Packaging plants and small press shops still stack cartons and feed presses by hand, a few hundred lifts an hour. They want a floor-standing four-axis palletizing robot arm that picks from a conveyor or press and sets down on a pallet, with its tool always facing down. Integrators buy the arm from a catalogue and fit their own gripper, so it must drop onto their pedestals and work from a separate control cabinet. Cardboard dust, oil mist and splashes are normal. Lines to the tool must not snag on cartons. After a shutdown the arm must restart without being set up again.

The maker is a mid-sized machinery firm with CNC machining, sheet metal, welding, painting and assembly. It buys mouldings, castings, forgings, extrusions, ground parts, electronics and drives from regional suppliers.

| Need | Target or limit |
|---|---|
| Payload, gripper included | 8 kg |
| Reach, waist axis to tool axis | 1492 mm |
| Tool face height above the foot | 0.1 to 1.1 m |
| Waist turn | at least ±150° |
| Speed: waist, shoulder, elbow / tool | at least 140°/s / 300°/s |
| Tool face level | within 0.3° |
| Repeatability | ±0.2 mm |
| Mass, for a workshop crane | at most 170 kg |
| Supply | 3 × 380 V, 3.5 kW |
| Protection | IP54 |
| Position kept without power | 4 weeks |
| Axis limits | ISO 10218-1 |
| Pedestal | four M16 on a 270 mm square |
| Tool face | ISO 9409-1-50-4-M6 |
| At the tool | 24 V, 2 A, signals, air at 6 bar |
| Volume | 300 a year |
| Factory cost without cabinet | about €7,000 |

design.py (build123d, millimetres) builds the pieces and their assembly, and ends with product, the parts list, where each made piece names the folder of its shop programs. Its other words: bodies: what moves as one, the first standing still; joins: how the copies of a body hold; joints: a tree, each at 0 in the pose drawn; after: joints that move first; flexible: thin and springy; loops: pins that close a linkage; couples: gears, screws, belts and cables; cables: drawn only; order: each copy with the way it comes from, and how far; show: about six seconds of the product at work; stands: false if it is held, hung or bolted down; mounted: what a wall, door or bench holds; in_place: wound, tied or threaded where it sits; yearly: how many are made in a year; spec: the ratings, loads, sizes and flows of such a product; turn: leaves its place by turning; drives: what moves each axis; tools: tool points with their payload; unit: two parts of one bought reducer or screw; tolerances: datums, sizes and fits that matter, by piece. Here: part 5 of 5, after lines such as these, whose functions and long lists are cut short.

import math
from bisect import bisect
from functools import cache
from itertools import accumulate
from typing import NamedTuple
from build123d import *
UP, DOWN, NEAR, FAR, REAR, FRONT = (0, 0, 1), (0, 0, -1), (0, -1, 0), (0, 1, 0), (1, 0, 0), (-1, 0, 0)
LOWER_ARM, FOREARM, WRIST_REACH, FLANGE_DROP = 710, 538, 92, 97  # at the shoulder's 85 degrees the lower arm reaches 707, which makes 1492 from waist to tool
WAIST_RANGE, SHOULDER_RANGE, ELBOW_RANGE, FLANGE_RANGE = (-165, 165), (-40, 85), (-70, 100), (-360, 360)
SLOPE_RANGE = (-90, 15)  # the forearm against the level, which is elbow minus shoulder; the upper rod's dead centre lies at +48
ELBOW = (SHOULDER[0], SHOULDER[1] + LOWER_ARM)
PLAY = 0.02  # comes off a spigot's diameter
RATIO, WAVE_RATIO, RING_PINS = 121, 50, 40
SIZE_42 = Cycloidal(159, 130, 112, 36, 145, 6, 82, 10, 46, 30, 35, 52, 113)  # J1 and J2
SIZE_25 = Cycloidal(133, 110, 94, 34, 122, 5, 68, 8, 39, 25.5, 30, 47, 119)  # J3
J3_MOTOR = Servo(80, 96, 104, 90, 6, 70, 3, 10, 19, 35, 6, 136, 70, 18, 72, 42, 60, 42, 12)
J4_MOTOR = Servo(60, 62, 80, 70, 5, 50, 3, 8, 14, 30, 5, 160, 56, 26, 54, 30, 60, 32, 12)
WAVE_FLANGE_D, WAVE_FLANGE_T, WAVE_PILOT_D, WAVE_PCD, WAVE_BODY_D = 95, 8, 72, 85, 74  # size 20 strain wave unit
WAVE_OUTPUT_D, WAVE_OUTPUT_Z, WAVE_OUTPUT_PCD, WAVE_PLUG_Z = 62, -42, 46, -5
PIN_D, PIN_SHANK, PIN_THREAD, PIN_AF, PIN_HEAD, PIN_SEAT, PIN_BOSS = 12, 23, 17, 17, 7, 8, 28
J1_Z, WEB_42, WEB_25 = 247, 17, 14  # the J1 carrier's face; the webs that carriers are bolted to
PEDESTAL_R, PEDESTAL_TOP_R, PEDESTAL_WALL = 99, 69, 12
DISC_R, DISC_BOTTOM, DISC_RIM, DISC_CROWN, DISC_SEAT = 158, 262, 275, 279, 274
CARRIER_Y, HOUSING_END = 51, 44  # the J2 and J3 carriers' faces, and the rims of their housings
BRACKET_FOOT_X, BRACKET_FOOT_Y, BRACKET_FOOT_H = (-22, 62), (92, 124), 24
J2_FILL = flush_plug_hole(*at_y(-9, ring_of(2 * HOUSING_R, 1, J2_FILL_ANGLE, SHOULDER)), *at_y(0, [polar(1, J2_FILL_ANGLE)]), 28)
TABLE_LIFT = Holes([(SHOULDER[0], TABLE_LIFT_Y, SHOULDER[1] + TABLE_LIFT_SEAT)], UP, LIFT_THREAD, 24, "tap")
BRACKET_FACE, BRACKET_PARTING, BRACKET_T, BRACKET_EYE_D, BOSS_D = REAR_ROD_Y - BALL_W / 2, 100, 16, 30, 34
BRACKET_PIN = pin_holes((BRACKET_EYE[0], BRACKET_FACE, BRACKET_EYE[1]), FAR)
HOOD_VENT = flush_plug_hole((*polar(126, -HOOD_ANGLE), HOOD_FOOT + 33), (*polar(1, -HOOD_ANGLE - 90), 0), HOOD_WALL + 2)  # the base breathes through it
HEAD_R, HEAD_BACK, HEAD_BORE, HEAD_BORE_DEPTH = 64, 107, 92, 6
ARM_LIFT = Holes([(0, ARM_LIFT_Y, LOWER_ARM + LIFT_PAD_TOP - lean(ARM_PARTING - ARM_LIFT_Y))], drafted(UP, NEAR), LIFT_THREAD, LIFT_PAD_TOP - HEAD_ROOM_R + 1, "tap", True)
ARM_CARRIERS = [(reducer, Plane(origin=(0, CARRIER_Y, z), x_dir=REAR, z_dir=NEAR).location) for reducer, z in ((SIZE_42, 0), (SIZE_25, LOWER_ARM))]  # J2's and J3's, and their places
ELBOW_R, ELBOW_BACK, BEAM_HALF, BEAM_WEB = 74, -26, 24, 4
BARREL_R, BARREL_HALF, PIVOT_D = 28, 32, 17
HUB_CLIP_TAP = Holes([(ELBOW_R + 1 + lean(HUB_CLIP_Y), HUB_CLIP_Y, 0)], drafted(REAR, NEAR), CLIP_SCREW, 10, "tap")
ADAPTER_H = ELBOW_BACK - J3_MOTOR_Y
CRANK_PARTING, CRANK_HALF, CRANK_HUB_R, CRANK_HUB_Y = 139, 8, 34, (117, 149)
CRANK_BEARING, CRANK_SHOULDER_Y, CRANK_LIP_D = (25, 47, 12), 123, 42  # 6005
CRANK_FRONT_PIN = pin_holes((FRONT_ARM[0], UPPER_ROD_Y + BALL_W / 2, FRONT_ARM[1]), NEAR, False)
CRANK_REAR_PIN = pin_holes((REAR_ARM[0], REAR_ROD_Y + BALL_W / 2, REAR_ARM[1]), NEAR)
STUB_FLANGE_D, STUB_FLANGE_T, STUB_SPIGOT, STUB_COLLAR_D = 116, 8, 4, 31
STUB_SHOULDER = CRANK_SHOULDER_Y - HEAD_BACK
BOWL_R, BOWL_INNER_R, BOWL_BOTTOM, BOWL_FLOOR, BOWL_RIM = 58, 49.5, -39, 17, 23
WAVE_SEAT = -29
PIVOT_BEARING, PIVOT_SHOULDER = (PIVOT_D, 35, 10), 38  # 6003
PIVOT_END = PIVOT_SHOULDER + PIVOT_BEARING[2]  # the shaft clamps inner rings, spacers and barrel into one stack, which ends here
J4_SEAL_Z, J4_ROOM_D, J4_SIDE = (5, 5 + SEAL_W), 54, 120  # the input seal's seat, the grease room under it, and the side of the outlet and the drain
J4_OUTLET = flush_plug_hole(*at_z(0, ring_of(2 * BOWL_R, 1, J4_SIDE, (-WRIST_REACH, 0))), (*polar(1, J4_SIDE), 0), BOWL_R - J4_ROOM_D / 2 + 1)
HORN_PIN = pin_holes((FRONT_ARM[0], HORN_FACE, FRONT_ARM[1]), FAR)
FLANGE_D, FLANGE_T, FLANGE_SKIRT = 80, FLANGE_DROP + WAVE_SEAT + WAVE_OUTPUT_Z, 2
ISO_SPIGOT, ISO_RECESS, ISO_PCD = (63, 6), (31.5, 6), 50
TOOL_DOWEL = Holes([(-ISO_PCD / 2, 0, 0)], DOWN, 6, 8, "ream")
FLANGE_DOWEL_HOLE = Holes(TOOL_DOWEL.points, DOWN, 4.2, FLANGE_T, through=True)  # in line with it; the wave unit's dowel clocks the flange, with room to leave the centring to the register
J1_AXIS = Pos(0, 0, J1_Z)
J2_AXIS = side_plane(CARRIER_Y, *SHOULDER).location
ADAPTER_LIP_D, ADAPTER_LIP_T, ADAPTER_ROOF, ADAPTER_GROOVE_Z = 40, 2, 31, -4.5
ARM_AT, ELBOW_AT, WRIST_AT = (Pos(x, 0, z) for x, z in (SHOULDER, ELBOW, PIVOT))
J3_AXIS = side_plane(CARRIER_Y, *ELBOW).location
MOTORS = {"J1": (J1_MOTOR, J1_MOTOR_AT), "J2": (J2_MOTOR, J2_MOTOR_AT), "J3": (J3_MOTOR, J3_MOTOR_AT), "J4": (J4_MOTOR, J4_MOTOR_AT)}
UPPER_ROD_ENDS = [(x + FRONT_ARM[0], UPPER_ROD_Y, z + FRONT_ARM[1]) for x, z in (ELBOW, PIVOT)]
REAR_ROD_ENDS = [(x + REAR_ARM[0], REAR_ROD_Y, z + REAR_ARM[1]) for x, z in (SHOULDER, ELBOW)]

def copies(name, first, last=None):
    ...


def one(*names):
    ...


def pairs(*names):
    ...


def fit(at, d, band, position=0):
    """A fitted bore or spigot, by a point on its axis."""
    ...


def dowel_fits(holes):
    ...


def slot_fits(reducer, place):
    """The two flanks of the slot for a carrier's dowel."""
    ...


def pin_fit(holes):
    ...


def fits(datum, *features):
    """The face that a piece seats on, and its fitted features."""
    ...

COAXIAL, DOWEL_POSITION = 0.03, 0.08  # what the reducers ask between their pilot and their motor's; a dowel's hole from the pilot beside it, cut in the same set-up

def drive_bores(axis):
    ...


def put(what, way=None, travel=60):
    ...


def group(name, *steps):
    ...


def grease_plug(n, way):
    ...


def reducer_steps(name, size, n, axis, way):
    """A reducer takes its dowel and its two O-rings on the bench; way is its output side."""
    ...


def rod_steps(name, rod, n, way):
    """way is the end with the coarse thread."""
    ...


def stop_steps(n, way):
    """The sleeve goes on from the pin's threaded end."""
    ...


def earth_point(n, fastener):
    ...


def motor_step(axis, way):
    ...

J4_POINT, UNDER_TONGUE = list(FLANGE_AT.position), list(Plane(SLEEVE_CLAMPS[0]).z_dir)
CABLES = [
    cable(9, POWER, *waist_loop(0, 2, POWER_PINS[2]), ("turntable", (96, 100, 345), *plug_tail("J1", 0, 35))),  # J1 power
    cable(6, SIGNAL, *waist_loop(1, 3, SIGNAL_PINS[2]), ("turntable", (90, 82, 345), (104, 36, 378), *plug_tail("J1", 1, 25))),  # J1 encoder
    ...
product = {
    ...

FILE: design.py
    # The ranges are the controller's. On waist, shoulder and elbow a buffered stop pin meets a dog or lug just beyond each end.
    "joints": [
        {"name": "waist", "type": "hinge", "on": "base", "moves": "turntable", "at": [0, 0, J1_Z], "axis": UP, "range": WAIST_RANGE},
        {"name": "shoulder", "type": "hinge", "on": "turntable", "moves": "lower arm", "at": J2_AXIS.position, "axis": NEAR, "range": SHOULDER_RANGE},
        # The forearm's slope, elbow minus shoulder, is kept between -90 and +15 too, by the controller and by the safety switch between forearm and crank.
        # So the elbow reaches +100 only with the shoulder at 85, and -70 only with the shoulder at 20 or less; it stands here as one plain range
        {"name": "elbow", "type": "hinge", "on": "lower arm", "moves": "forearm", "at": J3_AXIS.position, "axis": FAR, "range": ELBOW_RANGE, "after": {"shoulder": 20}},
        {"name": "wrist pivot", "type": "hinge", "on": "forearm", "moves": "wrist", "at": WRIST_AT.position, "axis": FAR, "range": [-end for end in SLOPE_RANGE[::-1]], "after": {"shoulder": 20}},
        {"name": "flange", "type": "hinge", "on": "wrist", "moves": "flange", "at": J4_POINT, "axis": UP, "range": FLANGE_RANGE},
        {"name": "crank", "type": "hinge", "on": "lower arm", "moves": "crank", "at": [ELBOW[0], CRANK_PARTING, ELBOW[1]], "axis": FAR},
        {"name": "rear rod", "type": "hinge", "on": "turntable", "moves": "rear rod", "at": REAR_ROD_ENDS[0], "axis": FAR},
        {"name": "upper rod", "type": "hinge", "on": "crank", "moves": "upper rod", "at": UPPER_ROD_ENDS[0], "axis": FAR},
        *[{"name": f"{axis} rotor", "type": "hinge", "on": on, "moves": f"{axis} rotor", "at": MOTORS[axis][1].position, "axis": way}
          for axis, on, way in (("J1", "turntable", UP), ("J2", "turntable", NEAR), ("J3", "forearm", FAR), ("J4", "wrist", UP))],
    ],
    "loops": [{"between": ["rear rod", "crank"], "at": REAR_ROD_ENDS[1], "axis": FAR}, {"between": ["upper rod", "wrist"], "at": UPPER_ROD_ENDS[1], "axis": FAR}],
    "couples": [
        {"follows": "J1 rotor", "drive": "waist", "ratio": -RATIO, "between": ["Large reducer input gear-1", "Large reducer crankshaft-1"], "unit": True},
        {"follows": "J2 rotor", "drive": "shoulder", "ratio": RATIO, "between": ["Large reducer input gear-2", "Large reducer crankshaft-4"], "unit": True},
        {"follows": "J3 rotor", "drive": "elbow", "ratio": -RATIO, "between": ["Small reducer input gear-1", "Small reducer crankshaft-1"], "unit": True},
        {"follows": "J4 rotor", "drive": "flange", "ratio": -WAVE_RATIO, "between": ["Wave generator-1", "Flexspline-1"], "unit": True},
    ],
    # rated is the lesser of the reducer's rating and what the motor gives through it; at top speed J1 to J3 run above their motors' rated 3000 rpm, to 3530
    "drives": [{"joint": joint, "by": one(f"{axis} motor stator", f"{axis} motor rotor"), "rated": rated, "peak": peak, "speed": speed, "brake": True}
               for joint, axis, rated, peak, speed in (("waist", "J1", 412, 1029, 175), ("shoulder", "J2", 412, 1029, 165), ("elbow", "J3", 230, 612, 155), ("flange", "J4", 25, 56, 330))],
    "tools": [{"on": "Tool flange-1", "at": J4_POINT, "payload_kg": 8}],
    "cables": CABLES,
    # The harness is made and tested on the bench, with its plugs and chain. The chain's foot is screwed into the trough, and its head under the turntable while that
    # hangs over the base. One after the other the plugs pass the slot with its grommet, the hood's gasket, the column, and the windows with their gaskets and covers;
    # only then do the split grommets, conduits and clamps close round the cables, and are the plugs mated.
    "order": [
        group("trough", put("Trough floor-1"), put("Trough wall-1", UP), put("Trough shelf-1", UP), put("Trough liner-1", UP, 200)),
        put("Base-1"), put("@trough", UP, 260), put(copies("Trough screw", 3), UP, 260), put("Waist seal-1", UP), *stop_steps(1, UP), put("Grease fitting-1", DOWN, 240), put("Grease nipple-1", FAR),
        {**put("Chain foot-1", UP, 260), "turn": {"at": [0, 0, 0], "axis": list(UP), "angle": 40}}, put(copies("Chain screw", 2), UP, 260),
        reducer_steps("J1 reducer", "Large", 1, 1, DOWN), reducer_steps("J2 reducer", "Large", 2, 2, FAR), reducer_steps("J3 reducer", "Small", 1, 3, FAR),
        group("bracket", put("Rod bracket-1"), put(copies("Bracket dowel", 2), DOWN)), group("dog", put("Stop dog-1"), put("Dog dowel-1", UP)),
        group("turntable", put("Turntable-1"),
              put("@J1 reducer", DOWN, 120), put(copies("Large case screw", 16), DOWN), put("Large input seal-1", UP), motor_step("J1", UP), put(copies("Large motor screw", 4), UP, 260), put("Input screw-1", DOWN, 100),
              put("@J2 reducer", FAR, 120), put(copies("Large case screw", 17, 32), FAR), put("Large input seal-2", NEAR), motor_step("J2", NEAR), put(copies("Large motor screw", 5, 8), NEAR, 180), put("Input screw-2", FAR, 100),
              *grease_plug(1, NEAR), put("Flush grease plug-1", J2_FILL.out), put("Eyebolt thread plug-1", TABLE_LIFT.out), *stop_steps(2, FAR),
              put("@bracket", UP), put(copies("Bracket screw", 2), DOWN), put("@dog", DOWN), put(copies("Dog screw", 2), DOWN), put("Chain head-1", DOWN), put(copies("Chain screw", 3, 4), DOWN)),
        put("@turntable", UP, 150), put(copies("Large carrier screw", 9), DOWN, 270),
        group("lower arm", put("Lower arm-1"), *stop_steps(3, NEAR), *grease_plug(2, FAR), put("Eyebolt thread plug-2", ARM_LIFT.out)),
        put("@lower arm", FAR, 150), put(copies("Large carrier screw", 10, 18), FAR, 90),
        group("adapter", put("Elbow motor adapter-1"), put("Small pilot O-ring-2", FAR, 20), *grease_plug(3, REAR)),
        group("forearm", put("Forearm-1"), put("Flush grease plug-2", DOWN), put("@J3 reducer", FAR, 130), put(copies("Small case screw", 16), FAR),
              put("@adapter", NEAR), put(copies("Adapter screw", 16), NEAR), put("Small input seal-1", NEAR), motor_step("J3", NEAR), put(copies("J3 motor screw", 4), NEAR, 180), put("Long input screw-1", FAR, 110)),
        put("@forearm", NEAR, 150), put(copies("Small carrier screw", 9), FAR, 90),
        group("junction plate", put("Junction plate-1"), put("Earth stud-2", FAR), put([*copies("Trunk socket", 2), "Air union-3", "Lead grommet-1"], FAR), put([*copies("Trunk socket nut", 2), "Union nut-3"], NEAR),
              put("Junction gasket-1", NEAR), *[put(part, NEAR) for part in earth_point(2, "Earth nut-2")], put(["Lead clamp-1", *pairs("Clip post")], FAR), put(pairs("Lead clamp screw"), FAR), put(copies("Thread-locked plate screw", 3, 4), NEAR)),
        group("junction box", put("Junction box-1"), put(copies("Box stud", 3), NEAR), put(["Tool socket-1", "Air union-2"], FRONT), put(["Tool socket nut-1", "Union nut-2"], REAR, 15),
              put("Vent plug-1", UP), put("Vent plug nut-1", DOWN, 15), put(copies("Box standoff", 3), FAR)),
        put("@junction plate", UP, 200), put(copies("Thread-locked plate screw", 2), FAR), put("@junction box", NEAR, 80), put(copies("Thread-locked box screw", 3), FAR),
        put("Crank shaft-1", FAR), put(copies("Crank shaft screw", 6), FAR),
        group("crank", put("Bell crank-1"), *[put([f"Crank bearing inner ring-{k}", f"Crank bearing outer ring-{k}"], FAR) for k in (1, 2)]),
        put("@crank", FAR, 80), put("Bearing nut-1", FAR), put("Crank cap-1", FAR), put("Slope vane-1", FAR), put(copies("Crank cap screw", 4), FAR),
        put("Conduit bracket-1", FAR), put(copies("Thread-locked plate screw", 5, 6), FAR), put("Slope switch-1", FAR), put(pairs("Switch screw"), FAR),
        group("wave unit", put(one("Circular spline housing", "Crossed roller bearing", "Flexspline", "Wave generator")), put("Flange dowel-1", DOWN), put("Wave unit O-ring-1", UP, 50)),
        group("flange", put("Tool flange-1"), put("Flange O-ring-1", UP)),
        group("wrist", put("Wrist-1"), put("Large input seal-3", DOWN), put("@wave unit", DOWN, 80), put(copies("Wave unit screw", 8), DOWN), motor_step("J4", UP), put(copies("J4 motor screw", 4), UP, 220),
              put("Input screw-3", DOWN, 90), put("Flush grease plug-3", FRONT), put("Flush grease plug-4", J4_OUTLET.out), put("@flange", DOWN), put(copies("Flange screw", 8), DOWN)),
        put("@wrist", FRONT, 100), *[step for k, way in ((1, FAR), (2, NEAR)) for step in (put(f"Wrist spacer-{k}", way), put([f"Wrist bearing inner ring-{k}", f"Wrist bearing outer ring-{k}"], way))],
        put("Wrist shaft-1", NEAR, 130), put("Wrist shaft washer-1", FAR), put("Wrist shaft screw-1", FAR),
        *[step for k, way in ((1, FAR), (2, NEAR)) for step in (put(f"Wrist shim-{k}", way), put(f"Wrist cap-{k}", way), put(copies("Wrist cap screw", 4 * k - 3, 4 * k), way))],
        rod_steps("rear rod", "Rear rod-1", 1, DOWN), put("@rear rod", REAR, 100), put("Rod pin-1", FAR), put("Rod pin-2", NEAR),
        rod_steps("upper rod", "Upper rod-1", 2, REAR), put("@upper rod", UP, 100), put("Rod pin-3", NEAR), put("Rod pin-4", FAR),
        put("Slot grommet-1", UP), put("Hood gasket-1", UP), put("Column grommet-1", FAR),
        put(["Hub gasket-1", *pairs("Window gasket")], FAR), put(["Hub cover-1", *pairs("Window cover")], FAR), put(copies("Cover screw", 12), FAR), put(pairs("Trunk grommet"), FAR, 15),
        put(copies("Large cable plug", 2), DOWN, 15), put(["Large cable plug-3", *copies("Large cable plug", 5, 6)], FAR, 15), put("Large cable plug-4", DOWN, 15),
        put(copies("Small cable plug", 2), FAR, 15), put(copies("Small cable plug", 3, 4), DOWN, 15),
        group("hood", put("Cable hood-1"), put("Breather plug-1", HOOD_VENT.out), put("Harness grommet-1", DOWN)), put("@hood", UP, 70), put(copies("Hood sealing washer", 2), UP), put(copies("Hood screw", 2), UP, 80),
        group("channel cover", put("Channel cover-1"), put("Sleeve clamp-1", UNDER_TONGUE), put(pairs("Sleeve clamp screw"), [-v for v in UNDER_TONGUE]), put(pairs("Sleeve clamp nut"), UNDER_TONGUE)),
        put("@channel cover", FAR, 20), put(copies("Cover screw", 13, 18), FAR), put("Sleeve clamp-2", FAR), put(copies("Sleeve clamp screw", 3, 4), FAR),
        *[put(part, FAR) for n in (4, 5) for part in earth_point(n, f"Earth screw-{n - 2}")], put(pairs("Short clip spacer", "Long clip spacer"), FAR), put([*copies("Conduit clamp", 3), *one("Conduit clip", "J2 cable clip")], FAR),
        put(pairs("Clip screw", "Short spacer screw", "Long spacer screw", "Conduit clamp screw"), FAR, 100), put("J3 cable clip-1", HUB_CLIP_TAP.out), put("Clip screw-3", HUB_CLIP_TAP.out),
        group("rear plate", put("Rear plate-1"), put("Earth stud-1", REAR), put(one("Power socket", "Signal socket", "Air union"), REAR), put(copies("Socket screw", 8), REAR),
              put("Union nut-1", FRONT), *[put(part, FRONT) for part in earth_point(1, "Earth nut-1")], {"put": copies("Cable tie", 2), "in_place": "tied"}),
        *[put(part, REAR) for part in earth_point(3, "Earth screw-1")], put("Rear gasket-1", REAR), put("@rear plate", REAR), put(copies("Rear plate screw", 8), REAR),
        group("hatch", put("Battery hatch-1"), put(copies("Board standoff", 4), REAR), put("Battery board-1", FRONT), put(copies("Board screw", 4), FRONT)),
        put("Hatch gasket-1", REAR), put("@hatch", REAR), put(copies("Hatch screw", 4), REAR),
    ],
    "show": [
        {"move": {"waist": -55, "shoulder": 55, "elbow": 5}, "seconds": 1.2},
        {"move": {"shoulder": 15, "elbow": 15}, "seconds": 0.8},
        {"move": {"waist": 115, "flange": -170}, "seconds": 1.5},
        {"move": {"shoulder": 70, "elbow": 25, "flange": -260}, "seconds": 1},
        {"move": {"shoulder": -15, "elbow": -25}, "seconds": 0.9},
        {"move": {"waist": 0, "shoulder": 0, "elbow": 0, "flange": 0}, "seconds": 1.1},
    ],

    "tolerances": {
        "Base": fits((0, PEDESTAL_R + 10, 0), fit((0, 0, J1_Z + 2), SIZE_42.carrier_d, "H8"), *slot_fits(SIZE_42, J1_AXIS)),
        "Turntable": fits((SIZE_42.case_pcd / 2, 0, J1_Z + SIZE_42.seat), *drive_bores(J1_AXIS), *drive_bores(J2_AXIS)),
        "Rod bracket": fits((BRACKET_FOOT_X[0] + 4, BRACKET_PARTING, DISC_SEAT), pin_fit(BRACKET_PIN)),
        "Lower arm": fits((20, CARRIER_Y, 0), fit((0, CARRIER_Y - 2, 0), SIZE_42.carrier_d, "H8"), fit((0, CARRIER_Y - 2, LOWER_ARM), SIZE_25.carrier_d, "H8"), fit((0, HEAD_BACK - 3, LOWER_ARM), HEAD_BORE, "H7"),
                          *[flank for carrier in ARM_CARRIERS for flank in slot_fits(*carrier)]),
        "Forearm": fits((SIZE_25.case_pcd / 2, CARRIER_Y - SIZE_25.seat, 0), fit((0, 0, 0), SIZE_25.body_d, "H7"), fit((-FOREARM, 20, 0), PIVOT_D, "H7")),
        "Elbow motor adapter": fits((ELBOW_R - 3, 0, 0), fit((0, 0, -1.5), SIZE_25.body_d - PLAY, "h6"), fit((0, 0, ADAPTER_H - 2), J3_MOTOR.pilot_d, "H7", COAXIAL), fit((0, 0, ADAPTER_ROOF + 3), SIZE_25.seal_d, "H8")),
        "Crank shaft": fits((STUB_FLANGE_D / 2 - 2, 0, 0), fit((0, 0, -2), HEAD_BORE - PLAY, "h7"), fit((0, 0, STUB_SHOULDER + CRANK_BEARING[2]), CRANK_BEARING[0], "js7")),
        "Wrist shaft": fits((PIVOT_D / 2 + 0.5, 0, -PIVOT_END), fit((0, 0, 0), PIVOT_D - PLAY / 2, "js5")),
        "Rod pin": fits((PIN_D / 2 + 1, 0, 0), fit((0, 0, -PIN_SHANK / 2), PIN_D - PLAY, "h7")),
        "Bell crank": fits((CRANK_HUB_R - 5, CRANK_HUB_Y[1], 0), fit((0, CRANK_PARTING, 0), CRANK_BEARING[1], "H7"), pin_fit(CRANK_FRONT_PIN), pin_fit(CRANK_REAR_PIN)),
        "Wrist": fits((WAVE_PCD / 2 - WRIST_REACH, 0, WAVE_SEAT), fit((-WRIST_REACH, 0, WAVE_SEAT + 3), WAVE_PILOT_D, "H7"), fit((-WRIST_REACH, 0, BOWL_FLOOR - 2), J4_MOTOR.pilot_d, "H7", COAXIAL),
                      fit((-WRIST_REACH, 0, sum(J4_SEAL_Z) / 2), SIZE_42.seal_d, "H8"), *[fit((0, side * (PIVOT_SHOULDER + 5), 0), PIVOT_BEARING[1], "H7") for side in (1, -1)], pin_fit(HORN_PIN)),
        "Tool flange": fits((0, ISO_PCD / 2, 0), fit((0, 0, 3), ISO_RECESS[0], "H7"), fit((0, 0, 3), ISO_SPIGOT[0], "h8"), fit((0, 0, FLANGE_T + 1), WAVE_OUTPUT_D, "H7"), *dowel_fits(TOOL_DOWEL),
                            {"at": [-ISO_PCD / 2, 0, FLANGE_T - 2], "d": FLANGE_DOWEL_HOLE.d, "position": DOWEL_POSITION}),
    },
    # It travels folded, with the shoulder at -20 and the elbow at -70, and hangs from two M12 eyebolts: one on the lower arm's head, one over the J2 motor
    "stands": False,
    "mounted": ["Base-1"],
    "spec": {"grams": 150000, "watts": 3500, "ip": 54, "mates": [["Tool flange-1", "PCD 50"]]},
}
